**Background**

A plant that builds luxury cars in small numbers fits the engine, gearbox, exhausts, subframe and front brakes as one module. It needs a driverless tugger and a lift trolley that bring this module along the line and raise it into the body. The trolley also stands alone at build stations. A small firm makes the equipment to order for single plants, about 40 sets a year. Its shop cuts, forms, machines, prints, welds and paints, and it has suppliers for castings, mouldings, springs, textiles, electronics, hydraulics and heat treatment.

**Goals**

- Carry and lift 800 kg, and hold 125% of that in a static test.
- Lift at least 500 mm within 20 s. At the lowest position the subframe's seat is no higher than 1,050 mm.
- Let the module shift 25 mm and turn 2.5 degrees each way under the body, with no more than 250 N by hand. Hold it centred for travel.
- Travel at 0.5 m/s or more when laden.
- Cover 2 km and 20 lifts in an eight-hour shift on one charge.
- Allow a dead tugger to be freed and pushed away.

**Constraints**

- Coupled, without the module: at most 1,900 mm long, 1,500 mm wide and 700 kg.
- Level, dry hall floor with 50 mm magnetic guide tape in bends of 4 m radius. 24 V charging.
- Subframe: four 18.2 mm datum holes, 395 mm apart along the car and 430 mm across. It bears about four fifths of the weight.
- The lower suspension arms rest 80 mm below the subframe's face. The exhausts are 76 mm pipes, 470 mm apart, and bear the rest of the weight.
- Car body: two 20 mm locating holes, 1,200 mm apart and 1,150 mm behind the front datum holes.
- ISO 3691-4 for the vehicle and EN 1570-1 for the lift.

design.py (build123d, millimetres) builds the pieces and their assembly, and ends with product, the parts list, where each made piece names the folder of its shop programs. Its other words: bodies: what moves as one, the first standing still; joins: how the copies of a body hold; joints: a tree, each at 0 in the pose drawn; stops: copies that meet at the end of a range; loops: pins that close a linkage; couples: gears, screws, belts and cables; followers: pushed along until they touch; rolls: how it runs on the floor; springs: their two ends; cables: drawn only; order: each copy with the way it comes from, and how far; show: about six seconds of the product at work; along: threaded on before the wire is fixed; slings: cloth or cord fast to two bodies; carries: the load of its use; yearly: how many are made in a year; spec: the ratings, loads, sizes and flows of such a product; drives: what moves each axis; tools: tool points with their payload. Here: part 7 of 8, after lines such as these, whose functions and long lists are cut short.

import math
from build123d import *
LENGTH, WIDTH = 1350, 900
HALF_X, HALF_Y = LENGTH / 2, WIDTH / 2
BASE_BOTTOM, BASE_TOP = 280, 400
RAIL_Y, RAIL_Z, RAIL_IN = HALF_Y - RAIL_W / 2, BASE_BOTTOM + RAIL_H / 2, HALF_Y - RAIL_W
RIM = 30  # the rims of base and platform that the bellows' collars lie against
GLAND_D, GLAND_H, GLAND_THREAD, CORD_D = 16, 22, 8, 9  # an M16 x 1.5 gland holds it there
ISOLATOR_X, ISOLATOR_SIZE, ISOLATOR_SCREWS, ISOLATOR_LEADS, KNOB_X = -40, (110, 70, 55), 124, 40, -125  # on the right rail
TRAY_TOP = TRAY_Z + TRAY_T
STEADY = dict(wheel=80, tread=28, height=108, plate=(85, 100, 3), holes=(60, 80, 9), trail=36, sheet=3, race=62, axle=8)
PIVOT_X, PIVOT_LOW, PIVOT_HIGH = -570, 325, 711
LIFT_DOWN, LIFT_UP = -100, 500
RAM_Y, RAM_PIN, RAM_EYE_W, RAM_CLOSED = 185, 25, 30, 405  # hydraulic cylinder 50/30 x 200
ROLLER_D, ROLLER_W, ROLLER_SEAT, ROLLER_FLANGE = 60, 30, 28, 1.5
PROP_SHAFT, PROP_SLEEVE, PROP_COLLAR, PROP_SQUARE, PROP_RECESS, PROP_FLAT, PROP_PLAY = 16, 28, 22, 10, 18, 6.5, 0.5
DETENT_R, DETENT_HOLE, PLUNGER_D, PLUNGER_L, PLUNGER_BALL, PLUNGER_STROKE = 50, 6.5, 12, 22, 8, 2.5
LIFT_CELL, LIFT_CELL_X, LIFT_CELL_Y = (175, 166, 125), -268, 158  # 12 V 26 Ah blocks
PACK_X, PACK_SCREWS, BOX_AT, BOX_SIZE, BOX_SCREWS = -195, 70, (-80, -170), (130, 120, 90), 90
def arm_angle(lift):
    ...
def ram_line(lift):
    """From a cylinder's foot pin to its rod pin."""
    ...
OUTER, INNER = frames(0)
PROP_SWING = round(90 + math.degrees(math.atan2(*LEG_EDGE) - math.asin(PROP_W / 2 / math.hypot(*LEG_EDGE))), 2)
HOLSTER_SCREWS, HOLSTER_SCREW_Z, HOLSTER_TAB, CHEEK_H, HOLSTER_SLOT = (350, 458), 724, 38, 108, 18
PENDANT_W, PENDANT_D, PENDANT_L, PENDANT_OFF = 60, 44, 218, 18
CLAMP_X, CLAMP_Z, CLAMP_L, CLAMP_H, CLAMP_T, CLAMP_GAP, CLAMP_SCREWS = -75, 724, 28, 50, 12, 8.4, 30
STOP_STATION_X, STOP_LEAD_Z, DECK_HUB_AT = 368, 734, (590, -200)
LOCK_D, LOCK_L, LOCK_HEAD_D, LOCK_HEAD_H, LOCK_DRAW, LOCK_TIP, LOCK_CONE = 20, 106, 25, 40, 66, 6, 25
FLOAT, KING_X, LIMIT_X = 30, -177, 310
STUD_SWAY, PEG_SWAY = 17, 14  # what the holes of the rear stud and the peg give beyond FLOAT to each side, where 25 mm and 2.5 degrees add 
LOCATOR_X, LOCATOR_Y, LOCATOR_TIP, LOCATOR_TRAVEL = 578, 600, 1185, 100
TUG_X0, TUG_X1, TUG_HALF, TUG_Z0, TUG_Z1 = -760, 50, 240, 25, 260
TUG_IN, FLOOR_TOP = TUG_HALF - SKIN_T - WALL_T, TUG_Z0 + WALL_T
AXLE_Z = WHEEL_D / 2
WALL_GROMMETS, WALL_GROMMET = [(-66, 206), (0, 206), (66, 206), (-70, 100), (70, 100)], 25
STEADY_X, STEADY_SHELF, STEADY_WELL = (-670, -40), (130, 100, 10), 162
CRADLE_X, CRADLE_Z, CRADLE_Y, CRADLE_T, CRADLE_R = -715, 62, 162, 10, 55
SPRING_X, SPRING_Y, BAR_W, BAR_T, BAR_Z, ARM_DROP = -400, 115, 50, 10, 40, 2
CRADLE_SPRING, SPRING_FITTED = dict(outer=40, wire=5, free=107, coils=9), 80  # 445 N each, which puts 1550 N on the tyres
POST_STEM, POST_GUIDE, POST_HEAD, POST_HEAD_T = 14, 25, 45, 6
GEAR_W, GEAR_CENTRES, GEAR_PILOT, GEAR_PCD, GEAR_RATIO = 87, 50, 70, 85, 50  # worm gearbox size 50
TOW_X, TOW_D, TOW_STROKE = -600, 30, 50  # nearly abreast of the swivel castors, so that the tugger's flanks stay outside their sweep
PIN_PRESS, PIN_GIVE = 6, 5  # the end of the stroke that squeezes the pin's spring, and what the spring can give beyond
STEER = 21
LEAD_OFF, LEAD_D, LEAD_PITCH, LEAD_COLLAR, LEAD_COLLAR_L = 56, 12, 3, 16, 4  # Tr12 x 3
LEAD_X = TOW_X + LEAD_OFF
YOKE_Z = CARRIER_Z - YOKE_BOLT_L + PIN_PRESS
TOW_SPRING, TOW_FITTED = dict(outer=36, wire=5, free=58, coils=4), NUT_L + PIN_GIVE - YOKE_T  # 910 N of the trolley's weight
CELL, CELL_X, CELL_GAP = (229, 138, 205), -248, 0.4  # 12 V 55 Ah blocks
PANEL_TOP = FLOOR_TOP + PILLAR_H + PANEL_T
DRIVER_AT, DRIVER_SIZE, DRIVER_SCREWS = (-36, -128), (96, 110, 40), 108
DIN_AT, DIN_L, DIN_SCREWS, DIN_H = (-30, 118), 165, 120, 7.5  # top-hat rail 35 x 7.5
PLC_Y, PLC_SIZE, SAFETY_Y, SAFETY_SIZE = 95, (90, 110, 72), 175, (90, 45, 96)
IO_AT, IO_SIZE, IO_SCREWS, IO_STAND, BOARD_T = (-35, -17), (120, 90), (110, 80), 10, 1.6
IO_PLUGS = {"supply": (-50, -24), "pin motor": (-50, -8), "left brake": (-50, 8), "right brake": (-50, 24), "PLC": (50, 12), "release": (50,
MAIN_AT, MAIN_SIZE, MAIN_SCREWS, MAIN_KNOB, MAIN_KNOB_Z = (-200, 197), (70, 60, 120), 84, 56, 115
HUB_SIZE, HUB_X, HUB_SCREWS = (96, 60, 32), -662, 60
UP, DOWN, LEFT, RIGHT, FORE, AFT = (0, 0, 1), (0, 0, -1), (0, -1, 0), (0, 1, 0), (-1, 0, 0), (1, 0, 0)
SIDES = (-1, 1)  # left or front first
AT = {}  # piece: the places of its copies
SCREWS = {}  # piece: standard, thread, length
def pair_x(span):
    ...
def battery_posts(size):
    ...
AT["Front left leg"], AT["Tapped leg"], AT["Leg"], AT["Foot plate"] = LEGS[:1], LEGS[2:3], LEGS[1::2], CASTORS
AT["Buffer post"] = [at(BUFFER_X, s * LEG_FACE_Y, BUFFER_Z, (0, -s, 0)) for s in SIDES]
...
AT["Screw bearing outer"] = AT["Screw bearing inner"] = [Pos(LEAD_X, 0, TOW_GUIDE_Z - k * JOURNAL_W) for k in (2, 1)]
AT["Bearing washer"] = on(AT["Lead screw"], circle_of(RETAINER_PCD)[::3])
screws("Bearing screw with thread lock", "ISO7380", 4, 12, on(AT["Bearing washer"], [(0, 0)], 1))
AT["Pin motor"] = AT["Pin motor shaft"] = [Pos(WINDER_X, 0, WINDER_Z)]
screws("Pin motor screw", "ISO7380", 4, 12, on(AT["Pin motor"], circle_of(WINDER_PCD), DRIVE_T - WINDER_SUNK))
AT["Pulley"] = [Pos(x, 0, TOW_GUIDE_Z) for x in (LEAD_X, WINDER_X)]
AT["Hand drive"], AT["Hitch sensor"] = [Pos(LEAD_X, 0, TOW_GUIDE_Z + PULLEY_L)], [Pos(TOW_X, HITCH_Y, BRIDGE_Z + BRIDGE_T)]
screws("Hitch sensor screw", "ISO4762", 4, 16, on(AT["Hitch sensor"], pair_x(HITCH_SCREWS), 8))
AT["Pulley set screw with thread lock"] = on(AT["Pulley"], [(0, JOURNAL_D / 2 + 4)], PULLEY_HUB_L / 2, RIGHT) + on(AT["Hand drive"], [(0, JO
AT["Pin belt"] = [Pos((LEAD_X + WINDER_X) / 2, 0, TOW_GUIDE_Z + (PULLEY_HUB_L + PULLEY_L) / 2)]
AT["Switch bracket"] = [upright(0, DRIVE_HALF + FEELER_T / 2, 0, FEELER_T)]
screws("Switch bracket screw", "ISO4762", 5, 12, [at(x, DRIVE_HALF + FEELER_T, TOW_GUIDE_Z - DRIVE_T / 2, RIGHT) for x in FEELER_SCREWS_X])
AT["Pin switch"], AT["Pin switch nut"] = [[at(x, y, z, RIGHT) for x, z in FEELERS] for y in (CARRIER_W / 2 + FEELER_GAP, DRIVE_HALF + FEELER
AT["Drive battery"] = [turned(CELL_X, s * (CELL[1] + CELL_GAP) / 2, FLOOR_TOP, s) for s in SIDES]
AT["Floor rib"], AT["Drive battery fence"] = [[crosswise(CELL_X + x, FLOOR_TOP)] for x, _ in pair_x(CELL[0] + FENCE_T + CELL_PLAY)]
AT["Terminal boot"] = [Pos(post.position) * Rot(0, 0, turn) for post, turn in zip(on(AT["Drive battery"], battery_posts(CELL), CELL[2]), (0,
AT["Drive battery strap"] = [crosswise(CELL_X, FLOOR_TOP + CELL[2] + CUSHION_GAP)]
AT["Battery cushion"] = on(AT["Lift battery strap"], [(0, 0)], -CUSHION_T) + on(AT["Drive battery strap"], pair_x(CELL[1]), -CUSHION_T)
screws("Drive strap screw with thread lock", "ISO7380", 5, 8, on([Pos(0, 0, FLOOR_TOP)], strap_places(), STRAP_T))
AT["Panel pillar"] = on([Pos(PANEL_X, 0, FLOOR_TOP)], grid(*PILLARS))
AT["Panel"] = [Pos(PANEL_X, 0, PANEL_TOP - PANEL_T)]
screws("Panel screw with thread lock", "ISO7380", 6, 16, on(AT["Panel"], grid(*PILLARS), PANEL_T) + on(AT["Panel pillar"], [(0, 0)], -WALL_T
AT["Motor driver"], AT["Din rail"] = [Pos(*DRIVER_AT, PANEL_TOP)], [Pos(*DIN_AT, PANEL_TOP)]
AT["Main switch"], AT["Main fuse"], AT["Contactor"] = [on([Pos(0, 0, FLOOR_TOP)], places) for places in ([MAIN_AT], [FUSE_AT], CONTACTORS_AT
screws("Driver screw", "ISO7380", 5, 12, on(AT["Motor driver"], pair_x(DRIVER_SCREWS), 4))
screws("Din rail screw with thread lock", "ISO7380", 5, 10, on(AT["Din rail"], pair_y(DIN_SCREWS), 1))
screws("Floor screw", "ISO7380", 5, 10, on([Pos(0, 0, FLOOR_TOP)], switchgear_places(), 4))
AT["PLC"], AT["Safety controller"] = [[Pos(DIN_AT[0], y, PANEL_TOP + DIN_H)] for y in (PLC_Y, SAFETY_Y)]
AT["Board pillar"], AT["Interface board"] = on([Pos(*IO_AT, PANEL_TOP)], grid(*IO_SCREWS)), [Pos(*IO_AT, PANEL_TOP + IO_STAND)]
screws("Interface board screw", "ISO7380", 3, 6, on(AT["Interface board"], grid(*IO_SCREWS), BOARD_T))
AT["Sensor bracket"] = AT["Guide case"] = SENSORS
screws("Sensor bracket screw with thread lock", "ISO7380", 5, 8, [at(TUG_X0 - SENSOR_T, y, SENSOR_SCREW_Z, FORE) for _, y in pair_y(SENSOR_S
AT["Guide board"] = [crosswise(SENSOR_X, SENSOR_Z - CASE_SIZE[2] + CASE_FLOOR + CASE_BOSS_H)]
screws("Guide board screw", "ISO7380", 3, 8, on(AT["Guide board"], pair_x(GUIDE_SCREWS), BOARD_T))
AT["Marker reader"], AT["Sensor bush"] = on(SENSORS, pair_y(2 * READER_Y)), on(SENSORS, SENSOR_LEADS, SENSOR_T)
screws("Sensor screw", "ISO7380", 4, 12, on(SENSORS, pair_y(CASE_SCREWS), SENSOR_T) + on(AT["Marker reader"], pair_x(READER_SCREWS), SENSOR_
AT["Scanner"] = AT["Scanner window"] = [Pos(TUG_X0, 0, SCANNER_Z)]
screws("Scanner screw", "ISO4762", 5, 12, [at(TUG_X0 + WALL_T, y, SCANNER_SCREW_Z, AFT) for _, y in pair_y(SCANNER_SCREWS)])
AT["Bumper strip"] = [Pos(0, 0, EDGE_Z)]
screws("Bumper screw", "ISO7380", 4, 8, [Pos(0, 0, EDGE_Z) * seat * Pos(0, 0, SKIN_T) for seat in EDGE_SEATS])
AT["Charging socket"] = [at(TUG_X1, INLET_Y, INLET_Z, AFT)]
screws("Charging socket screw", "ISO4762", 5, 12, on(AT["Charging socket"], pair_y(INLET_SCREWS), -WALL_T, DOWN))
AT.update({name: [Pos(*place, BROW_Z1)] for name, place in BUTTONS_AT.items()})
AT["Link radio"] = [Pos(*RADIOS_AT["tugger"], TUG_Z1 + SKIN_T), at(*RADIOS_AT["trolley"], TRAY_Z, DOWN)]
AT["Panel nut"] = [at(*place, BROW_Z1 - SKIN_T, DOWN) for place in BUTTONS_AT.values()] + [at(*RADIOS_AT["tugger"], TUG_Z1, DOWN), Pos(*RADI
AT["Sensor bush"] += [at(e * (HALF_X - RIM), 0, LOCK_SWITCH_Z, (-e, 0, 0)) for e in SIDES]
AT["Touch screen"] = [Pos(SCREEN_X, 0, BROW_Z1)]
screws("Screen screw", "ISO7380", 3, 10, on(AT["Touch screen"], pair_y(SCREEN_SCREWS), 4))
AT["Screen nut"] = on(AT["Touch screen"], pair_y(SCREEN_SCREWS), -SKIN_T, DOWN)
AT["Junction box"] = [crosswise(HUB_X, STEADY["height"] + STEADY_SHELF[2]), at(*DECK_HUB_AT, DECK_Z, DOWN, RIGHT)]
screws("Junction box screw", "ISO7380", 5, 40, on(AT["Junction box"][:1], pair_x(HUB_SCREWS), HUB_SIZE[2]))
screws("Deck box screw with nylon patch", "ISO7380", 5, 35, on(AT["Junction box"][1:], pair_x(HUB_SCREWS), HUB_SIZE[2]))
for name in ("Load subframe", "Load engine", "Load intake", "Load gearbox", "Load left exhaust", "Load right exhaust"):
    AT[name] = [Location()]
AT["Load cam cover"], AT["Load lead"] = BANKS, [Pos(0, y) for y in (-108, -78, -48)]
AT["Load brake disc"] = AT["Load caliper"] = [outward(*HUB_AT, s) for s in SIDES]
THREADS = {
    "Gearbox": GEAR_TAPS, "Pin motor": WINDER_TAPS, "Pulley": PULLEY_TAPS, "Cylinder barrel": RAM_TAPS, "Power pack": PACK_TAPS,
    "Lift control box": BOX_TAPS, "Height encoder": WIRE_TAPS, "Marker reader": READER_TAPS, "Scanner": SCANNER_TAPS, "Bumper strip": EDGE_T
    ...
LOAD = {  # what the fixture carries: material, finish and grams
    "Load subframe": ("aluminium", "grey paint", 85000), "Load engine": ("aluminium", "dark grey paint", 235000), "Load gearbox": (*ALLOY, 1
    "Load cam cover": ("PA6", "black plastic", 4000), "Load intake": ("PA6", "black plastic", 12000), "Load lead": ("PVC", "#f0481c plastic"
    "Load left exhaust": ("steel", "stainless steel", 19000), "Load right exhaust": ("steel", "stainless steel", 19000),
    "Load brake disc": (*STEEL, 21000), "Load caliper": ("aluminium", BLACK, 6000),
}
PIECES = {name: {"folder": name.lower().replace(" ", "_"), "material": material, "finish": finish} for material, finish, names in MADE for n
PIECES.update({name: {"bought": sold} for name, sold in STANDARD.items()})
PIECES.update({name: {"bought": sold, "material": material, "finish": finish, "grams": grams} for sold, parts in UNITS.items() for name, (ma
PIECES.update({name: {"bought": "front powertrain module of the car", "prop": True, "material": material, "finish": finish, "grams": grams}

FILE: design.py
for name, threads in THREADS.items():
    PIECES[name]["threads"] = threads
for name in ("Roller circlip", "Cylinder circlip", "Centre circlip", "Pin belt", "Rail grommet", "Wall grommet", "Lid plug", "Bellows zip", "Corner zip"):
    PIECES[name]["flexible"] = True

# ------------------------------------------------------------------ what moves, and what holds together
def copies(names, *which):
    """The copies of 'Leg, Tray': all of them, or those with these numbers. 'Leg-2' is that one copy."""
    return [copy for name in names.split(", ") for copy in ([f"{name}-{k}" for k in which or range(1, len(AT[name]) + 1)] if name in AT else [name])]


def place_of(copy):
    name, number = copy.rsplit("-", 1)
    return AT[name][int(number) - 1]


def point(copy, x=0, y=0, z=0):
    return [round(v, 3) for v in (place_of(copy) * Pos(x, y, z)).position]


def heading(copy, way):
    """One of a copy's own directions, in the product."""
    place = place_of(copy)
    return [round(v, 5) for v in (place * Pos(*way)).position - place.position]


def joined(kind, *pairs):
    """Joins each copy of the first to the nearest copy of the second."""
    lists = [[copies(side) if isinstance(side, str) else side for side in pair] for pair in pairs]
    return [[a, min(others, key=lambda b: math.dist(point(a), point(b))), kind] for some, others in lists for a in some]


def arm_frame(k, *more):
    """The outer (1) or inner (2) scissor frame."""
    pair = (2 * k - 1, 2 * k)
    return [*copies("Scissor arm, End boss, Centre boss, Roller stub, Roller circlip, Cylinder pin, Cylinder circlip, Cylinder pin screw with thread lock", *pair), f"Roller axle-{k}",
            *copies("End bush, Centre bush, Arm plug", *pair, *[n + 4 for n in pair]), *copies(", ".join(more))]


def numbers(first, last):
    return range(first, last + 1)


HANDS = {1: "left", 2: "right"}
PLATFORM = [
    *copies("Left skirt, Right skirt, Front skirt, Rear skirt, Deck, Stringer, Joist, Joist plug, Skirt bush, Platform lug, Prop socket, Slide guide, Limit ring, Ball pad, Pad shim, Pad screw, Top strip, Platform collar screw"),
    *copies("Top collar, Top end collar, Bellows zip"),
    *copies("Holster back, Holster cheek, Holster screw with thread lock, Pendant, Pendant up key, Pendant down key, Pendant stop key, Cord clamp-1, Clamp screw-1, Clamp screw-2, Wire end"), *copies("Rivet nut", 5, 6),
    *copies("Button station, Button station cover, Stop station, Stop station button, Station screw with nylon patch, Lock tab, Lock socket, Junction box-2, Deck box screw with nylon patch"), *copies("Keeper strip", 2, 3),
    *copies("End pin, Keeper plate, End strip, Limit switch, Limit switch nut", 3, 4), *copies("End shim", 3, 4, 7, 8), *copies("Sensor bush", 4, 5), *copies("Track stop, Track screw, Keeper screw", *numbers(5, 8))]
FIXTURE = [
    *copies("Fixture rail, Fixture bin rail, Fixture front, Fixture rear, Fixture cheek, Tube cap-1, Tube cap-2, Fixture cross tube, Side block, Ear stub, Ear web, Ear plate, Ear rib"),
    *copies("Shelf, Shelf rib, Arm support, Support screw, Post seat, Post shim, Post, Post nest, Blade nest, Post rest, Post screw, Setting washer, Dowel"),
    *copies("Parts bin, Bin rivet nut, Bin screw, Lock guide tab, Lock guide boss, Drag screw"),
    *copies("Stand seat, Stand base, Stand upright, Stand gusset, Stand saddle, Stand hoop, Stand screw with thread lock"),
    *copies("Locator sleeve, Locator flange, Locator bush, Locator spring, Locator cup, Locator screw, Cup screw with thread lock"),
    *copies("Ball unit, Ball unit ball, Ball unit screw, Float stud, Float peg, Hold down disc, Disc screw with thread lock"), *copies(", ".join(LOAD))]
TUGGER = [
    *copies("Floor, Floor rib, Chassis side, Bulkhead, Tail plate, Castor shelf, Lid tab, Cradle lug, Side skin, Switch skin, Lid, Brow, Chin, Lid screw with thread lock, Skin screw with thread lock, Wall grommet"),
    *copies("Lid rib, Lid liner, Lid plug, Ballast, Ballast screw with thread lock, Hitch sensor, Hitch sensor screw, Link radio-1"),
    *copies("Tugger castor plate, Tugger castor bolt with thread lock, Cradle pivot, Cradle shim, Spring post, Spring post screw with thread lock, Cradle spring"),
    *copies("Bridge, Bridge screw with thread lock, Pin guide, Pin guide screw, Pin bush, Pin wiper, Drive plate, Drive plate screw, Screw bearing outer, Bearing washer, Bearing screw with thread lock, Pin motor, Pin motor screw"),
    *copies("Pin belt, Switch bracket, Switch bracket screw, Pin switch, Pin switch nut"),
    *copies("Battery cushion", 3, 4), *copies("Drive battery, Terminal boot, Drive battery fence, Drive battery strap, Drive strap screw with thread lock, Panel pillar, Panel, Panel screw with thread lock, Motor driver, Din rail, Driver screw, Din rail screw with thread lock, Main switch, Main fuse, Contactor, Floor screw"),
    *copies("PLC, Safety controller, Board pillar, Interface board, Interface board screw, Junction box-1, Junction box screw, Charging socket, Charging socket screw"),
    *copies("Sensor bush", 1, 2, 3), *copies("Sensor bracket, Sensor bracket screw with thread lock, Guide case, Guide board, Guide board screw, Marker reader, Sensor screw, Scanner, Scanner window, Scanner screw"),
    *copies("Bumper strip, Bumper screw, Stop button, Start button, Horn, Signal lamp, Key switch, Touch screen, Screen screw, Screen nut"), *copies("Panel nut", *numbers(1, 6))]
BODIES = {
    "trolley": copies("Left rail"),
    "outer arms": arm_frame(1, "Outer tie, Foot lug, Centre pin, Centre shim, Centre circlip"),
    "inner arms": arm_frame(2, "Inner tie, Head lug"),
    "platform": PLATFORM,
    "cross slide": copies("Cross slide, Slide keeper, Slide screw"),
    "slide block": copies("Slide block"),
    "fixture": FIXTURE,
    "tugger": TUGGER,
    "cradle": copies("Cradle arm, Cradle bar, Cradle bush, Jack screw with nylon patch, Gearbox, Drive motor, Drive brake, Drive encoder, Bearing housing, Gearbox screw, Wheel bearing outer"),
    "lead nut": copies("Lead nut, Nut yoke, Lead nut screw, Pin spring"),
    "tow pin": copies("Tow pin, Pin carrier, Tow pin screw with thread lock, Yoke bolt"),
    "lead screw": copies("Lead screw, Screw bearing inner, Pulley-1, Hand drive") + copies("Pulley set screw with thread lock", 1, 3),
    "pin motor": copies("Pin motor shaft, Pulley-2, Pulley set screw with thread lock-2"),
}


def hinge(name, on, moves, at, axis, span=None, **more):
    return {"name": name, "type": "hinge", "on": on, "moves": moves, "at": list(at), "axis": list(axis), **({"range": list(span)} if span else {}), **more}


def slide(*words, **more):
    return {**hinge(*words, **more), "type": "slide"}


def stop(joint, at, a, b):
    return {"joint": joint, "at": at, "between": [a, b]}


def ram_stroke(lift):
    return round(ram_line(lift).length - RAM_L, 2)


RAM_RANGE, ARM_RANGE = (ram_stroke(LIFT_DOWN), ram_stroke(LIFT_UP)), [round(arm_angle(lift) - arm_angle(0), 2) for lift in (LIFT_DOWN, LIFT_UP)]
YAW_ARM, YAW_END = LIMIT_X - KING_X, math.hypot(LIMIT_X - KING_X, STUD_SWAY)  # from the first stud to the second, and to the centre of the ring's rounded end
YAW = round(math.degrees(math.atan2(STUD_SWAY, YAW_ARM) + math.acos((YAW_ARM**2 + YAW_END**2 - FLOAT**2) / (2 * YAW_ARM * YAW_END))), 2)
CRADLE_RANGE = [round(math.degrees(rise / (SPRING_X + out - CRADLE_X)), 2) for rise, out in ((FLOOR_TOP - BAR_Z + ARM_DROP, BAR_W / 2), (BAR_Z - FLOOR_TOP + 0.5, POST_GUIDE / 2))]  # from hanging to the bump stop
UNLOCKED = {"front lock pin": LOCK_DRAW, "rear lock pin": LOCK_DRAW}
JOINTS = [
    hinge("steer", "trolley", "tugger", (TOW_X, 0, TRAY_TOP), UP, (-STEER, STEER)),  # the tugger is a vehicle of its own: coupled, it turns about its tow pin between two buffers
    hinge("cradle", "tugger", "cradle", (CRADLE_X, 0, CRADLE_Z), LEFT, CRADLE_RANGE),  # its wheels ride over bumps and drop into dips
    slide("tow pin", "tugger", "lead nut", (LEAD_X, 0, YOKE_Z), UP, (-TOW_STROKE, 0)),
    slide("pin spring", "lead nut", "tow pin", (LEAD_X, 0, YOKE_Z), UP, (-PIN_GIVE, PIN_PRESS)),
    hinge("lead screw", "tugger", "lead screw", point("Lead screw-1"), UP),
    hinge("pin motor", "tugger", "pin motor", point("Pin motor-1"), UP),
    hinge("outer arms", "trolley", "outer arms", (PIVOT_X, 0, PIVOT_LOW), LEFT, ARM_RANGE),
    hinge("inner arms", "outer arms", "inner arms", OUTER.position, RIGHT),
    hinge("platform", "inner arms", "platform", (PIVOT_X, 0, PIVOT_HIGH), LEFT),
    slide("float x", "platform", "cross slide", point("Cross slide-1"), AFT, (-FLOAT, FLOAT), after=UNLOCKED),
    slide("float y", "cross slide", "slide block", point("Slide block-1"), RIGHT, (-FLOAT, FLOAT), after=UNLOCKED),
    hinge("float yaw", "slide block", "fixture", point("Slide block-1"), UP, (-YAW, YAW), after=UNLOCKED),
]
STOPS = [
    stop("steer", STEER, "Side skin-1", "Steering buffer-1"), stop("steer", -STEER, "Switch skin-1", "Steering buffer-2"),
    stop("cradle", CRADLE_RANGE[0], "Cradle arm-1", "Floor-1"), stop("cradle", CRADLE_RANGE[1], "Cradle bar-1", "Spring post-1"),
    stop("pin spring", PIN_PRESS, "Yoke bolt-1", "Nut yoke-1"), stop("pin spring", -PIN_GIVE, "Pin carrier-1", "Lead nut-1"),
    *[stop("tow pin", at, "Lead nut-1", "Lead screw-1") for at in (-TOW_STROKE, 0)],
    *[stop("float x", e * FLOAT, "Cross slide-1", "Slide guide-1") for e in SIDES],
    *[stop("float y", e * FLOAT, "Slide block-1", "Cross slide-1") for e in SIDES],
    *[stop("float yaw", e * YAW, "Float stud-2", "Limit ring-1") for e in SIDES],
    stop("outer arms", ARM_RANGE[0], "Stringer-1", "Landing post-1"), stop("outer arms", ARM_RANGE[1], "Roller-3", "Track stop-1"),
]
LOOPS = [
    {"between": ["trolley", "left lower roller"], "type": "slot", "at": point("Roller-3", z=ROLLER_W / 2), "axis": RIGHT, "along": AFT},
    {"between": ["platform", "left upper roller"], "type": "slot", "at": point("Roller-1", z=ROLLER_W / 2), "axis": RIGHT, "along": AFT},
]
COUPLES = [
    {"follows": "lead screw", "drive": "tow pin", "ratio": -360 / LEAD_PITCH, "between": ["Lead screw-1", "Lead nut-1"], "unit": True},
    {"follows": "pin motor", "drive": "lead screw", "between": ["Pulley-2", "Pulley-1"], "belt": "Pin belt-1"},
]
SPRINGS = [{"copy": "Pin spring-1", "from": ["lead nut", point("Pin spring-1")], "to": ["tow pin", point("Pin spring-1", z=TOW_FITTED)]}]

DRIVEN = [{"joint": "tow pin", "by": ["Pin motor-1", "Pin motor shaft-1"], "rated": 1200, "peak": 1800, "speed": 10}]
WHEELS, FOLLOWERS = [], [{"joint": "pin spring", "between": ["Tow pin-1", "Socket cap-1"], "toward": 1}]
for k, hand in HANDS.items():
    end = ("front", "rear")[k - 1]
    BODIES.update({
        f"{hand} wheel": [*copies("Worm wheel, Wheel shaft, Wheel centre, Drive tyre, Drive tyre band, Bearing spacer, Wheel shim, Gearbox key, Wheel key, Hub cap, Hub screw with thread lock", k), *copies("Wheel bearing inner", k, k + 2)],
        f"{hand} rotor": copies("Drive rotor", k),
        f"{end} tugger fork": copies("Tugger castor fork", k),
        f"{end} tugger castor": copies("Tugger castor centre, Tugger castor tread", k),
        f"{hand} castor fork": copies("Swivel castor fork, Swivel castor guard", k),
        f"{hand} front castor": copies("Swivel castor centre, Swivel castor tread", k),
        f"{hand} rear castor": copies("Fixed castor centre, Fixed castor tread", k),
        f"{hand} upper roller": [f"Roller-{k}", *copies("Roller bush", k, k + 4)],
        f"{hand} lower roller": [f"Roller-{k + 2}", *copies("Roller bush", k + 2, k + 6)],
        f"{hand} barrel": copies("Cylinder barrel, Eye bush, Hose burst valve, Breather", k),
        f"{hand} rod": [f"Cylinder rod-{k}", f"Eye bush-{k + 2}"],
        f"{hand} prop": copies("Service prop, Prop shaft, Prop set screw with thread lock", k),
        f"{hand} detent ball": copies("Prop plunger ball", k),
        f"{hand} locator": copies("Locator rod, Locator piston, Guide screw with thread lock", k),
        f"{end} lock pin": copies("Lock pin", k),
    })
    JOINTS += [
        hinge(f"{hand} wheel", "cradle", f"{hand} wheel", point(f"Drive tyre-{k}"), LEFT),
        hinge(f"{hand} rotor", "cradle", f"{hand} rotor", point(f"Drive rotor-{k}", z=GEAR_CENTRES), FORE),
        hinge(f"{end} tugger swivel", "tugger", f"{end} tugger fork", point(f"Tugger castor fork-{k}"), UP),
        hinge(f"{end} tugger castor", f"{end} tugger fork", f"{end} tugger castor", point(f"Tugger castor tread-{k}"), LEFT),
        hinge(f"{hand} swivel", "trolley", f"{hand} castor fork", point(f"Swivel castor fork-{k}"), UP),
        hinge(f"{hand} front castor", f"{hand} castor fork", f"{hand} front castor", point(f"Swivel castor tread-{k}"), LEFT),
        hinge(f"{hand} rear castor", "trolley", f"{hand} rear castor", point(f"Fixed castor tread-{k}"), LEFT),
        hinge(f"{hand} upper roller", "outer arms", f"{hand} upper roller", point(f"Roller-{k}"), RIGHT),
        hinge(f"{hand} lower roller", "inner arms", f"{hand} lower roller", point(f"Roller-{k + 2}"), RIGHT),
        hinge(f"{hand} barrel", "outer arms", f"{hand} barrel", point(f"Cylinder barrel-{k}"), RIGHT),
        slide(f"{hand} lift cylinder", f"{hand} barrel", f"{hand} rod", point(f"Cylinder barrel-{k}", RAM_FRONT), heading(f"Cylinder barrel-{k}", AFT), RAM_RANGE),
        hinge(f"{hand} service prop", "trolley", f"{hand} prop", point(f"Service prop-{k}"), LEFT, (0, PROP_SWING), after={"left lift cylinder": RAM_RANGE[1]}, holds_by=[f"Service prop-{k}", f"Prop plunger ball-{k}"]),
        slide(f"{hand} detent", "trolley", f"{hand} detent ball", point(f"Prop plunger ball-{k}"), heading(f"Prop plunger ball-{k}", UP), (-PROP_PLAY, PLUNGER_STROKE - PROP_PLAY)),
        slide(f"{hand} locator", "fixture", f"{hand} locator", point(f"Locator rod-{k}"), UP, (-LOCATOR_TRAVEL, 0)),
        slide(f"{end} lock pin", "fixture", f"{end} lock pin", point(f"Lock pin-{k}"), UP, (0, LOCK_DRAW), holds_by=[f"Lock pin-{k}", f"Drag screw-{k}"]),
    ]
    STOPS += [
        stop(f"{hand} lift cylinder", RAM_RANGE[0], f"Stringer-{k}", f"Landing post-{k}"), stop(f"{hand} lift cylinder", RAM_RANGE[1], f"Roller-{k + 2}", f"Track stop-{k}"),
        stop(f"{hand} service prop", 0, f"Service prop-{k}", "Tray-1"), stop(f"{hand} service prop", PROP_SWING, f"Service prop-{k}", ("Front left leg-1", "Leg-1")[k - 1]),
        stop(f"{end} lock pin", 0, f"Lock pin-{k}", f"Lock guide tab-{k}"), stop(f"{end} lock pin", LOCK_DRAW, f"Lock pin-{k}", f"Drag screw-{k}"),
        *[stop(f"{hand} locator", at, f"Guide screw with thread lock-{k}", f"Locator sleeve-{k}") for at in (-LOCATOR_TRAVEL, 0)],
    ]
    FOLLOWERS.append({"joint": f"{hand} detent", "between": [f"Prop plunger ball-{k}", f"Service prop-{k}"], "toward": 1})
    LOOPS.append({"between": [f"{hand} rod", "inner arms"], "at": point(f"Cylinder rod-{k}", RAM_CLOSED), "axis": RIGHT})
    COUPLES.append({"follows": f"{hand} rotor", "drive": f"{hand} wheel", "ratio": GEAR_RATIO, "between": [f"Drive rotor-{k}", f"Worm wheel-{k}"], "unit": True})
    SPRINGS += [
        {"copy": f"Cradle spring-{k}", "from": ["cradle", point(f"Cradle spring-{k}")], "to": ["tugger", point(f"Cradle spring-{k}", z=SPRING_FITTED)]},
        {"copy": f"Locator spring-{k}", "from": ["fixture", point(f"Locator spring-{k}")], "to": [f"{hand} locator", point(f"Locator spring-{k}", z=LOCATOR_FITTED)]},
    ]
    DRIVEN += [
        {"joint": f"{hand} wheel", "by": [f"Drive motor-{k}", f"Drive rotor-{k}"], "rated": 34, "peak": 68, "speed": 360, "brake": True},
        # Both cylinders share one pump and one lowering valve; their brake is the pack's check valve and their own burst valves
        {"joint": f"{hand} lift cylinder", "by": [f"Cylinder barrel-{k}", f"Cylinder rod-{k}"], "rated": 27000, "peak": 31000, "speed": 13, "brake": True},
    ]
    WHEELS += [[f"{hand} wheel", f"Drive tyre-{k}"], [f"{end} tugger castor", f"Tugger castor tread-{k}"], [f"{hand} front castor", f"Swivel castor tread-{k}"], [f"{hand} rear castor", f"Fixed castor tread-{k}"]]

RAILS, SKIRTS, LEG_TUBES, FIXTURE_RAILS = "Left rail, Right rail", "Left skirt, Right skirt", "Front left leg, Tapped leg, Leg", "Fixture rail, Fixture bin rail"
NESTS, PANELS = copies("Post nest, Blade nest, Post rest"), copies("Bellows side, Bellows end")
WHEEL_SEATS = {"Drive tyre band": "Wheel centre", "Wheel bearing outer": "Bearing housing", "Wheel bearing inner": "Wheel shaft", "Gearbox key": "Wheel shaft", "Wheel key": "Wheel shaft"}
JOINS = [
    # MAG fillet and butt welds
    *joined("weld", (LEG_TUBES, RAILS), (LEG_TUBES, "Foot plate"), (LEG_TUBES, "Base end"), (RAILS + ", Lift battery fence", "Tray"), ("Ledge, Track, Prop sleeve", RAILS), ("Base lug", "Base end"), (copies("Track stop", *numbers(1, 4)), "Track")),
    *joined("weld", (copies("Tube cap", *numbers(3, 6)), LEG_TUBES), ("Landing post", copies("Tube cap", *numbers(3, 6))), ("Base lug-3, Base lug-4", LEG_TUBES),
            ("Buffer post", LEG_TUBES), ("Tongue rib", "Tray"), ("Tongue rib", "Base end-1"), ("Joist plug", "Joist"), ("Cleat stud", "Cleat strip"), ("Cleat horn", "Cleat stud"), ("Holster cheek", "Holster back")),
    *[[f"{boss}-{k}", f"Scissor arm-{k}", "weld"] for boss in ("End boss", "Centre boss") for k in numbers(1, 4)],
    *[[plug, f"Scissor arm-{n % 4 + 1}", "weld"] for n, plug in enumerate(copies("Arm plug"))],
    *[[f"{piece}-{k}", f"Roller axle-{(k + 1) // 2}", "weld"] for piece in ("Scissor arm", "Roller stub") for k in numbers(1, 4)],
    *joined("weld", (copies("Scissor arm", 1, 2), "Outer tie"), ("Foot lug", "Outer tie"), ("Head lug", "Inner tie-2"), ("Inner tie", "Scissor arm-3"), ("Inner tie", "Scissor arm-4")),
    *joined("weld", (SKIRTS, "Front skirt"), (SKIRTS, "Rear skirt"), (SKIRTS + ", Front skirt, Rear skirt, Stringer, Joist, Slide guide, Limit ring, Platform lug", "Deck")),
    *joined("weld", ("Platform lug, Stringer, Lock tab-1", "Front skirt"), ("Stringer, Lock tab-2", "Rear skirt"), ("Joist", "Stringer-1"), ("Joist", "Stringer-2"), ("Joist", "Slide guide"), (copies("Track stop", *numbers(5, 8)), "Stringer")),
    *joined("weld", ("Platform lug", "Joist-1"), ("Prop socket", "Stringer"), ("Lock socket", "Lock tab"), ("Lock guide boss", "Lock guide tab"), ("Lid rib", "Lid")),
    *joined("weld", (FIXTURE_RAILS + ", Fixture cheek, Lock guide tab-1", "Fixture front"), (FIXTURE_RAILS + ", Lock guide tab-2", "Fixture rear"), ("Fixture cross tube", "Fixture rail"), ("Fixture cross tube", "Fixture bin rail")),
    *joined("weld", ("Fixture cheek, Side block, Ear stub, Post seat, Stand seat", FIXTURE_RAILS), ("Tube cap-1, Tube cap-2, Shelf, Shelf rib", "Fixture cheek"), ("Shelf rib", "Shelf"), ("Float stud", "Fixture cross tube")),
    *joined("weld", ("Float peg, Post seat-1, Post seat-2", "Fixture front"), ("Post seat-3, Post seat-4, Stand seat", "Fixture cross tube")),
    *joined("weld", ("Ear web, Ear plate", "Ear stub"), ("Ear web, Ear plate", "Fixture rear"), ("Ear rib", "Ear web"), ("Ear rib", "Ear plate"), ("Locator flange", "Locator sleeve")),
    *joined("weld", ("Stand upright, Stand gusset", "Stand base"), ("Stand upright, Stand gusset, Stand hoop", "Stand saddle")),
    *joined("weld", ("Chassis side, Bulkhead, Tail plate, Cradle lug, Floor rib, Drive battery fence", "Floor"), ("Chassis side", "Floor rib"), ("Chassis side, Castor shelf-1", "Bulkhead"), ("Chassis side, Castor shelf-2", "Tail plate"), ("Lid tab", "Chassis side"), ("Cradle arm", "Cradle bar")),
    # Bought bushes, rings and keys are drawn at their nominal sizes; their makers' oversize gives the grip
    *joined("press", ("End bush", "End boss"), ("Centre bush", "Centre boss"), ("Roller bush", "Roller"), ("Cradle bush", "Cradle arm"), ("Pin bush, Pin wiper", "Pin guide"), ("Locator bush", "Locator sleeve")),
    *joined("press", ("Post nest, Blade nest, Post rest", "Post"), (copies("Dowel", *numbers(1, 8)), "Post seat"), (copies("Dowel", *numbers(9, 12)), "Ear plate"), ("Screw bearing outer", "Drive plate"), ("Screw bearing inner", "Lead screw")),
    *joined("press", (copies("Eye bush", 1, 2), "Cylinder barrel"), (copies("Eye bush", 3, 4), "Cylinder rod"), (copies("Sensor bush", 1, 2, 3), "Sensor bracket")),
    *joined("press", ("Sensor bush-4", "Front skirt"), ("Sensor bush-5, Skirt bush-1, Skirt bush-2", "Rear skirt"), ("Skirt bush-3", "Right skirt"), ("Terminal boot", "Drive battery")),
    *joined("snap", ("Rail grommet", RAILS), ("Wall grommet", "Bulkhead"), ("Lid plug", "Lid"), ("PLC, Safety controller", "Din rail")),
    *[[copy, f"{seat}-{n % 2 + 1}", "press"] for name, seat in WHEEL_SEATS.items() for n, copy in enumerate(copies(name))],
    *joined("crimp", (copies("Rivet nut", *numbers(1, 4)) + copies("Cleat rivet nut"), RAILS), (copies("Rivet nut", 5, 6), "Left skirt"), ("Bin rivet nut", "Fixture bin rail")),  # rivet nuts are upset in their holes
    *joined("glue", ("Battery cushion", "Lift battery strap, Drive battery strap"), ("Lid liner", "Lid")),
    *joined("rests", ("Pendant", "Holster back"), ("Lift battery", "Tray"), ("Drive battery", "Floor")), *[["Load subframe-1", nest, "rests"] for nest in NESTS],
    *joined("sew", ("Bellows side-1", "Bellows end-1"), ("Bellows side", "Bellows end-2"), ("Bellows side-2, Bellows end-1", "Corner zip"), (PANELS, "Bellows zip"), ("Top collar, Top end collar", "Bellows zip")),
    *[[f"{band}-{k}", f"{panel}-{k}", "sew"] for panel, band in (("Bellows side", "Bottom collar"), ("Bellows end", "Bottom end collar")) for k in HANDS],
]


# ------------------------------------------------------------------ order of assembly
def put(names, way, travel, *which):
    """One step for each copy; all come from the same side."""
    return [{"put": [copy], "from": list(way), "travel": travel} for copy in copies(names, *which)]


def fit(names, travel, *which, way=UP):
    """One step for each copy, which comes along an axis of its own."""
    return [{"put": [copy], "from": heading(copy, way), "travel": travel} for copy in copies(names, *which)]


def lead(names, *moves):
    """Pieces that come by several moves, given from their place outward."""
    return [{"put": copies(names), "path": [list(move) for move in moves]}]


def drive_in(name, *which, room=2):
    """Screws: those that point the same way go in one step."""
    ways = {}
    for copy in copies(name, *which):
        ways.setdefault(tuple(heading(copy, UP)), []).append(copy)
    return [{"put": some, "from": list(way), "travel": SCREWS[name][2] + room} for way, some in ways.items()]


def round_the_wheel(name, length):
    """A castor's bolts come up beside its fork."""
    return [step for n, bolt in enumerate(copies(name)) for step in lead(bolt, (0, 0, -length), (0, 12 * SIDES[n % 2], 0), (0, 0, -80))]

def unit(names, way, travel, *which):
    """A bought unit goes in whole."""
    return [{"put": copies(names, k), "from": list(way), "travel": travel} for k in which or numbers(1, len(AT[names.split(", ")[0]]))]


def aside(name, steps, way, travel):
    """What is built on the bench first."""
    return [{"group": name, "steps": steps}, {"put": ["@" + name], "from": list(way), "travel": travel}]


def sideways(names, travel, *which, sign=1):
    """Each copy comes from the side that it lies on, or with sign -1 from the middle."""
    return [{"put": [copy], "from": [0, sign * math.copysign(1, point(copy)[1]), 0], "travel": travel} for copy in copies(names, *which)]


def lengthwise(names, travel, *which):
    return [{"put": [copy], "from": [math.copysign(1, point(copy)[0]), 0, 0], "travel": travel} for copy in copies(names, *which)]


def frame_steps(k, ties, lugs):
    pair, up = (2 * k - 1, 2 * k), heading(f"Scissor arm-{2 * k}", (-1, 0, 1))
    steps = [*put(f"Scissor arm-{pair[0]}", UP, 100), *put(ties, RIGHT, 60), *put(f"Scissor arm-{pair[1]}", RIGHT, 60), *put(f"Roller axle-{k}", RIGHT, 760), *put(lugs, up, 80)]
    steps += fit("End boss, Centre boss, Roller stub", 60, *pair) + fit("Arm plug, End bush, Centre bush", 20, *pair, *[n + 4 for n in pair])
    for n in pair:
        steps += aside(f"roller {n}", fit("Roller", 40, n) + fit("Roller bush", 15, n, n + 4), heading(f"Roller-{n}", UP), 45) + fit("Roller circlip", 10, n)
    return steps


def pivot_steps(*which):
    steps = put("End shim", UP if which[0] == 1 else DOWN, 100, *which, *[k + 4 for k in which])
    for k, s in zip(which, SIDES):
        steps += lead(f"End pin-{k}", (0, -110 * s, 0), (-20, 0, -150), (-200, 0, 0)) + lead(f"Keeper plate-{k}", (-8, 0, 0), (0, -30 * s, 0))
    return steps + drive_in("Keeper screw", *numbers(2 * which[0] - 1, 2 * which[1]))


BASE_STEPS = [
    *put("Left rail, Tray, Right rail", RIGHT, 100), *lengthwise(LEG_TUBES, 100), *put("Foot plate", DOWN, 30), *put("Tube cap", UP, 20, *numbers(3, 6)), *fit("Prop sleeve", 60),
    *put("Base end, Ledge, Track, Base lug, Lift battery fence", UP, 150), *put("Track stop", UP, 130, *numbers(1, 4)), *put("Landing post", UP, 20),
    *put("Tongue rib", AFT, 40), *fit("Buffer post", 20),  # the ribs go in once the lugs' jig is out
    *unit("Swivel castor plate, Swivel castor fork, Swivel castor centre, Swivel castor tread, Swivel castor guard", DOWN, 50),
    *unit("Fixed castor fork, Fixed castor centre, Fixed castor tread, Fixed castor guard", DOWN, 50), *round_the_wheel("Castor bolt with thread lock", 31),
    *put("Funnel", DOWN, 30), *put("Socket plate, Socket cap", UP, 30), *drive_in("Socket screw"),
    *put("Service prop", UP, 150), *fit("Prop shaft", 90), *fit("Prop set screw with thread lock", 20),
    *[step for k, s in zip(HANDS, SIDES) for step in unit("Prop plunger, Prop plunger ball", (0, s, 0), 65, k)],
    *fit("Rivet nut", 20, *numbers(1, 4)), *fit("Cleat rivet nut", 22), *sideways("Rail cover", 20), *drive_in("Cover screw"), *fit("Name plate", 20), *drive_in("Name plate screw"),
    *aside("cleat", fit("Cleat strip, Cleat stud, Cleat horn", 30), LEFT, 30), *drive_in("Cleat screw with thread lock"), *fit("Rail grommet, Rail gland, Charging plug", 20),
    *fit("Steering buffer, Cord reel, Hitch magnet, Isolator box, Lowering knob, Cord clamp-2", 30), *drive_in("Isolator screw with nylon patch"), *drive_in("Clamp screw", 3, 4), *fit("Link radio-2, Panel nut-7", 40),
    *put("Bottom collar, Bottom end collar, Bottom strip", UP, 30), *put("End strip", UP, 30, 1, 2), *drive_in("Ledge screw"), *drive_in("Base collar screw"),
    *put("Power pack, Pressure sensor", UP, 150), *drive_in("Power pack screw with thread lock"), *put("Lift control box, Height encoder", UP, 150), *drive_in("Tray screw"),
    *put("Lift battery", UP, 150), *[step for k in HANDS for step in aside(f"lift strap {k}", put("Lift battery strap, Battery cushion", DOWN, 140, k), UP, 150)],
    *drive_in("Lift strap screw with thread lock"),
]
SCISSOR_STEPS = [*frame_steps(1, "Outer tie", "Foot lug"), *aside("inner frame", frame_steps(2, "Inner tie", "Head lug"), heading("Scissor arm-3", AFT), 900),
                 *put("Centre shim", UP, 90, 1, 2), *fit("Centre pin", 130, way=DOWN), *fit("Centre shim", 12, 3, 4), *fit("Centre circlip", 10)]
for k in HANDS:
    SCISSOR_STEPS += [{"group": f"cylinder {k}", "steps": unit("Cylinder barrel, Cylinder rod", UP, 50, k) + fit("Eye bush", 35, k, k + 2) + fit("Hose burst valve, Breather", 15, k)},
                      *lead(f"@cylinder {k}", ram_line(0).cross(Vector(RIGHT)).normalized() * 70, (0, -100 * SIDES[k - 1], 0), (0, 0, -10), (-500, 0, -120)),
                      *fit("Cylinder pin", 75, k, k + 2, way=DOWN), *fit("Cylinder circlip", 10, k, k + 2), *drive_in("Cylinder pin screw with thread lock", k, k + 2)]
FIXTURE_STEPS = [
    *put("Fixture rail, Fixture cross tube, Fixture bin rail", RIGHT, 100), *lengthwise("Fixture front, Fixture rear", 100), *fit("Float stud", 20), *put("Float peg", UP, 130), *lengthwise("Lock guide tab", 30), *put("Lock guide boss", DOWN, 30),
    *put("Fixture cheek, Tube cap-1, Tube cap-2, Side block, Ear stub, Ear web", UP, 110), *sideways("Ear rib, Shelf rib", 30), *put("Ear plate, Shelf, Post seat, Stand seat", UP, 60),
    *unit("Ball unit, Ball unit ball", DOWN, 40), *drive_in("Ball unit screw"), *put("Arm support", UP, 200), *drive_in("Support screw"),
    *put("Post shim, Post, Post nest, Blade nest, Post rest", UP, 40), *put("Setting washer", UP, 10, *numbers(1, 16)), *drive_in("Post screw"), *fit("Bin rivet nut", 20), *put("Parts bin", RIGHT, 40), *drive_in("Bin screw"),
]
for k in HANDS:
    stand = put("Stand base", UP, 30, k) + put("Stand upright, Stand gusset", UP, 130, k, k + 2) + put("Stand saddle, Stand hoop", UP, 30, k)
    sleeve = put("Locator sleeve, Locator flange, Locator bush", UP, 130, k)
    rod = put("Locator rod, Locator piston", DOWN, 40, k)
    FIXTURE_STEPS += [*aside(f"stand {k}", stand, UP, 30), *aside(f"sleeve {k}", sleeve, UP, 280), *aside(f"locator {k}", rod, DOWN, 580), *drive_in("Guide screw with thread lock", k), *put("Locator spring, Locator cup", DOWN, 220, k)]
FIXTURE_STEPS += [*drive_in("Stand screw with thread lock"), *put("Setting washer", UP, 10, *numbers(17, 24)), *drive_in("Locator screw"), *put("Dowel", UP, 25), *drive_in("Cup screw with thread lock")]
PLATFORM_STEPS = [
    *put("Deck, Left skirt, Right skirt, Front skirt, Rear skirt, Joist", DOWN, 100), *fit("Joist plug", 10), *put("Stringer, Slide guide, Limit ring, Platform lug, Prop socket", DOWN, 100),
    *put("Track stop", DOWN, 70, *numbers(5, 8)), *lengthwise("Lock tab", 30), *put("Lock socket", UP, 30), *fit("Skirt bush", RIM + 5), *fit("Sensor bush", 10, 4, 5),
    *[step for k, e in zip((3, 4), SIDES) for step in ({"group": f"lock switch {k}", "steps": fit("Limit switch, Limit switch nut", 30, k)}, *lead(f"@lock switch {k}", (12 * e, 0, 0), (0, 0, -60)))],
    *put("Junction box-2", DOWN, 80), *drive_in("Deck box screw with nylon patch"),
    *put("Top collar, Top end collar, Top strip", DOWN, 40), *put("End strip", DOWN, 40, 3, 4), *drive_in("Platform collar screw"),
    *fit("Wire end", 10), *put("Pad shim, Ball pad", UP, 20), *drive_in("Pad screw"), *put("Cross slide", UP, 40), *put("Slide keeper", DOWN, 80), *drive_in("Slide screw"), *put("Slide block", UP, 40),
    *fit("Rivet nut", 20, 5, 6), *aside("holster", put("Holster back", UP, 30) + fit("Holster cheek", 90), LEFT, 30), *drive_in("Holster screw with thread lock"), *fit("Cord clamp-1", 20), *drive_in("Clamp screw", 1, 2),
    *unit("Button station, Button station cover", AFT, 30), *unit("Stop station, Stop station button", RIGHT, 30), *drive_in("Station screw with nylon patch"),
    *aside("fixture", FIXTURE_STEPS, UP, 200), *put("Hold down disc", DOWN, 80), *drive_in("Disc screw with thread lock"), *put("Lock pin", UP, LOCK_L + 10), *fit("Drag screw", 20),
]
CRADLE_STEPS = [*put("Cradle arm-1, Cradle bar, Cradle arm-2", RIGHT, 30), *fit("Cradle bush", 15)]
for k, side in zip(HANDS, (LEFT, RIGHT)):
    inward = [-v for v in side]
    housing = put("Bearing housing", side, 30, k) + unit("Wheel bearing outer, Wheel bearing inner", inward, 20, k) + put("Wheel shaft", inward, 90, k)
    housing += put("Bearing spacer", side, 60, k) + unit("Wheel bearing outer, Wheel bearing inner", side, 50, k + 2) + put("Wheel shim", side, 40, k) + fit("Gearbox key, Wheel key", 15, k, way=AFT)
    CRADLE_STEPS += [*unit("Gearbox, Worm wheel, Drive motor, Drive rotor, Drive brake, Drive encoder", inward, 20, k), *aside(f"axle {k}", housing, side, 120), *drive_in("Gearbox screw", *numbers(4 * k - 3, 4 * k))]
PIN_STEPS = [
    *put("Bridge, Pin guide, Hitch sensor", UP, 100), *drive_in("Pin guide screw"), *drive_in("Hitch sensor screw", room=12), *put("Pin bush-1", DOWN, 40), *put("Pin bush-2, Pin wiper", UP, 50),
    *aside("pin drive", [*put("Drive plate", UP, 30), *unit("Screw bearing outer, Screw bearing inner", UP, 30), *put("Bearing washer", UP, 10), *drive_in("Bearing screw with thread lock"),
                         *unit("Pin motor, Pin motor shaft", DOWN, 50), *drive_in("Pin motor screw"),
                         *aside("screw and carrier", [*unit("Lead screw, Lead nut", UP, 30), *put("Nut yoke", UP, 130), *drive_in("Lead nut screw"), *put("Pin spring, Pin carrier", UP, 130), *fit("Yoke bolt", 60)], DOWN, 70),
                         *aside("belt drive", put("Pulley", UP, 40) + [{"put": ["Pin belt-1"], "in_place": "wound"}], UP, 40),  # the endless belt is laid round both pulleys
                         *put("Hand drive", UP, 20), *fit("Pulley set screw with thread lock", 10),
                         *put("Switch bracket", RIGHT, 20), *drive_in("Switch bracket screw"), *fit("Pin switch, Pin switch nut", 30)], DOWN, 100),
    *drive_in("Drive plate screw"), *put("Tow pin", UP, 130), *drive_in("Tow pin screw with thread lock"),
]
TUGGER_STEPS = [
    *put("Floor, Floor rib, Cradle lug, Drive battery fence, Chassis side, Bulkhead", UP, 260), *put("Tail plate", AFT, 30), *put("Castor shelf", UP, 200), *sideways("Lid tab", 30, sign=-1),
    *unit("Tugger castor plate, Tugger castor fork, Tugger castor centre, Tugger castor tread", DOWN, 110), *round_the_wheel("Tugger castor bolt with thread lock", 14),
    *aside("cradle", CRADLE_STEPS, UP, 260), *put("Cradle shim", UP, 220), *fit("Cradle pivot", 100), *drive_in("Jack screw with nylon patch"),
    *[step for k in HANDS for step in aside(f"spring post {k}", put("Spring post, Cradle spring", DOWN, 100, k), UP, 260)], *drive_in("Spring post screw with thread lock"),

    *[step for k, side in zip(HANDS, (LEFT, RIGHT)) for step in aside(f"wheel {k}", put("Wheel centre", side, 60, k) + unit("Drive tyre, Drive tyre band", side, 60, k), side, 70)], *fit("Hub cap", 20), *drive_in("Hub screw with thread lock"),
    *fit("Wall grommet", 20), *unit("Scanner, Scanner window", FORE, 70), *drive_in("Scanner screw"), *put("Junction box-1", UP, 160), *drive_in("Junction box screw"),
    *aside("guide sensor", [*put("Guide case, Guide board", UP, 30), *drive_in("Guide board screw"), *put("Sensor bracket", UP, 30), *put("Sensor bush", UP, 30, 1, 2, 3), *put("Marker reader", DOWN, 20), *drive_in("Sensor screw")], FORE, 150), *drive_in("Sensor bracket screw with thread lock"),
    *aside("pin unit", PIN_STEPS, UP, 240), *drive_in("Bridge screw with thread lock"), *put("Charging socket", AFT, 30), *drive_in("Charging socket screw", room=100),
    *put("Ballast", UP, 240), *drive_in("Ballast screw with thread lock"), *lead("Main switch", (0, -40, 0), (0, 0, 240)), *lead("Main fuse", (0, 0, 120), (0, -30, 0), (0, 0, 120)),
    *lead("Contactor", (0, 0, 120), (0, 30, 0), (0, 0, 120)), *drive_in("Floor screw"), *put("Panel pillar", UP, 20), *drive_in("Panel screw with thread lock", *numbers(5, 8)),
    *aside("panel", [*put("Panel, Motor driver, Din rail, Board pillar", UP, 20), *drive_in("Driver screw"), *drive_in("Din rail screw with thread lock"), *put("Interface board", UP, 20), *drive_in("Interface board screw")], UP, 150), *drive_in("Panel screw with thread lock", *numbers(1, 4)),
    *put("PLC, Safety controller", UP, 140), *put("Drive battery", UP, 240), *aside("drive strap", put("Drive battery strap, Battery cushion-3, Battery cushion-4", DOWN, 220), UP, 240),
    *drive_in("Drive strap screw with thread lock"), *put("Terminal boot", UP, 30), *sideways("Side skin, Switch skin", 30),
    *put("Chin", FORE, 160),
    *aside("console", [*put("Brow", UP, 50), *put("Bumper strip", FORE, 80), *drive_in("Bumper screw"), *put("Stop button, Start button, Horn, Signal lamp, Key switch, Touch screen", UP, 50),
                       *put("Panel nut", DOWN, 40, *numbers(1, 5)), *drive_in("Screen screw"), *put("Screen nut", DOWN, 40)], FORE, 160),
    *drive_in("Skin screw with thread lock"),
    *aside("lid", [*put("Lid, Lid rib, Lid liner", DOWN, 30), *fit("Lid plug, Link radio-1, Panel nut-6", 40)], UP, 70), *drive_in("Lid screw with thread lock"),
]
ORDER = [
    *BASE_STEPS, *aside("scissor", SCISSOR_STEPS, UP, 300), *pivot_steps(1, 2),
    *aside("switch strip", put("Switch strip", UP, 30) + put("Limit switch, Limit switch nut", UP, 30, 1, 2), UP, 60), *put("Keeper strip-1", UP, 60), *drive_in("Track screw", *numbers(1, 4)),
    *aside("platform", PLATFORM_STEPS, UP, 200), *pivot_steps(3, 4), *put("Keeper strip", DOWN, 30, 2, 3), *drive_in("Track screw", *numbers(5, 8)),
    *put("Bellows side", FORE, LENGTH + 50), *put("Bellows end-1", FORE, 80), *put("Bellows end-2", AFT, 80),  # panels, collars and zips are sewn on the bench, wrapped round the scissor and zipped shut
    *[{"put": [zipper], "in_place": "opened"} for zipper in copies("Corner zip, Bellows zip")],
    *lead("Pendant, Pendant up key, Pendant down key, Pendant stop key", Vector(heading("Pendant-1", RIGHT)) * (CHEEK_H + 2), Vector(heading("Pendant-1", UP)) * 100),
    *aside("tugger", TUGGER_STEPS, DOWN, 200),  # it drives in with its pin down, and raises the pin
    {"put": copies(", ".join(LOAD)), "from": list(UP), "travel": 320},
]


# ------------------------------------------------------------------ cables and hoses; the ties that hold them every 200 mm are not drawn
def cable(d, *way, finish="black rubber"):
    """way lists the corners of a run, and before them the body that carries them. Each corner is rounded."""
    bodies, corners = [], []
    for item in way:
        if isinstance(item, str):
            body = item
        else:
            bodies.append(body)
            corners.append(Vector(item))
    runs = [b - a for a, b in zip(corners, corners[1:])]
    turns = [0] + [math.tan(math.radians(a.get_angle(b)) / 2) + 1e-6 for a, b in zip(runs, runs[1:])] + [0]
    through = [(bodies[0], corners[0], runs[0])]
    for k in range(1, len(runs)):
        trim = turns[k] * min(6 * d, *[0.98 * runs[n].length / (turns[n] + turns[n + 1]) for n in (k - 1, k)])
        through += [(bodies[k], corners[k] - runs[k - 1].normalized() * trim, runs[k - 1]), (bodies[k], corners[k] + runs[k].normalized() * trim, runs[k])]
    through.append((bodies[-1], corners[-1], runs[-1]))
    return {"d": d, "finish": finish, "through": [[body, [round(v, 1) for v in p], [round(v, 3) for v in run.normalized()]] for body, p, run in through]}


def terminal(battery_copy, size, end):
    """The middle of a battery's terminal."""
    return Vector(point(battery_copy, *battery_posts(size)[end > 0], size[2] + 6))


def board_plug(name, rise=0):
    return point("Interface board-1", *IO_PLUGS[name], BOARD_T + rise)


def lane(side, out, z):
    """The straight run past the batteries: power on the left, signals on the right."""
    return [(-385, side * (CELL[1] + out), z), (-125, side * (CELL[1] + out), z)]


def through_gland(x):
    """Up into the left rail."""
    return [(x, -RAIL_Y, z) for z in (BASE_BOTTOM - GLAND_H - 30, BASE_BOTTOM - GLAND_H - 2, BASE_BOTTOM + GLAND_THREAD + 2)]


def fuse_way(x, y, rise=0):
    """A terminal on top of the fuse block."""
    return point("Main fuse-1", x, y, 30 + rise)


def switch_way(x, rise=0):
    """A terminal on top of the main switch."""
    return point("Main switch-1", x, 18, MAIN_SIZE[2] + rise)


def contactor_way(k, x, y, rise=0):
    return point(f"Contactor-{k}", x, y, 70 + rise)


def nose_lead(start, grommet_y, port_x):
    """From the console through the bulkhead to the top of the junction box."""
    x, y, z = start
    high, port_y = WALL_GROMMETS[0][1], math.copysign(26, y)
    return cable(4, "tugger", start, (x + 25, y, z), (TUG_X0 - 22, grommet_y, high), (TUG_X0 + 20, grommet_y, high), (port_x, port_y, high - 15), (port_x, port_y, HUB_TOP))


def floor_lead(way, grommet_y, port_x, z):
    """From under the chin through the bulkhead to the side of the junction box."""
    s, low = math.copysign(1, grommet_y), WALL_GROMMETS[3][1]
    return cable(4, "tugger", *way, (TUG_X0 - 22, grommet_y, low), (TUG_X0 + 22, grommet_y, low), (TUG_X0 + 45, 64 * s, z), (port_x, 64 * s, z), (port_x, s * HUB_SIZE[0] / 2, z))


HUB_TOP, DRIVER_TOP, BOX_TOP = STEADY["height"] + STEADY_SHELF[2] + HUB_SIZE[2], PANEL_TOP + DRIVER_SIZE[2], TRAY_TOP + BOX_SIZE[2]
PLC_TOP, SAFETY_TOP = PANEL_TOP + DIN_H + PLC_SIZE[2] - 18, PANEL_TOP + DIN_H + SAFETY_SIZE[2] - 18  # their rows of terminals
SAFETY_FACE, DRIVER_FACE = DIN_AT[0] - SAFETY_SIZE[0] / 2, DRIVER_AT[0] - DRIVER_SIZE[0] / 2
BOX_OUT, BOX_IN, WORM_Z, RED = BOX_AT[1] - BOX_SIZE[1] / 2, BOX_AT[1] + BOX_SIZE[1] / 2, AXLE_Z + GEAR_CENTRES, "red rubber"
LIFT_MINUS, LIFT_PLUS = terminal("Lift battery-1", LIFT_CELL, 1), terminal("Lift battery-2", LIFT_CELL, -1)
MINUS, PLUS = terminal("Drive battery-1", CELL, -1), terminal("Drive battery-2", CELL, 1)
CORD_END, CORD_Y = point("Pendant-1", 0, -12, PENDANT_OFF + PENDANT_D / 2), -HALF_Y - CLAMP_GAP / 2
CORD_Z, BIGHT, HUB_NEAR, HUB_FAR = BASE_BOTTOM - CLAMP_GAP / 2, (515, -355, 245), DECK_HUB_AT[1] + HUB_SIZE[0] / 2, DECK_HUB_AT[1] - HUB_SIZE[0] / 2
SWITCH_IN, SWITCH_OUT = [ISOLATOR_X + x for x, _ in pair_x(ISOLATOR_LEADS)]
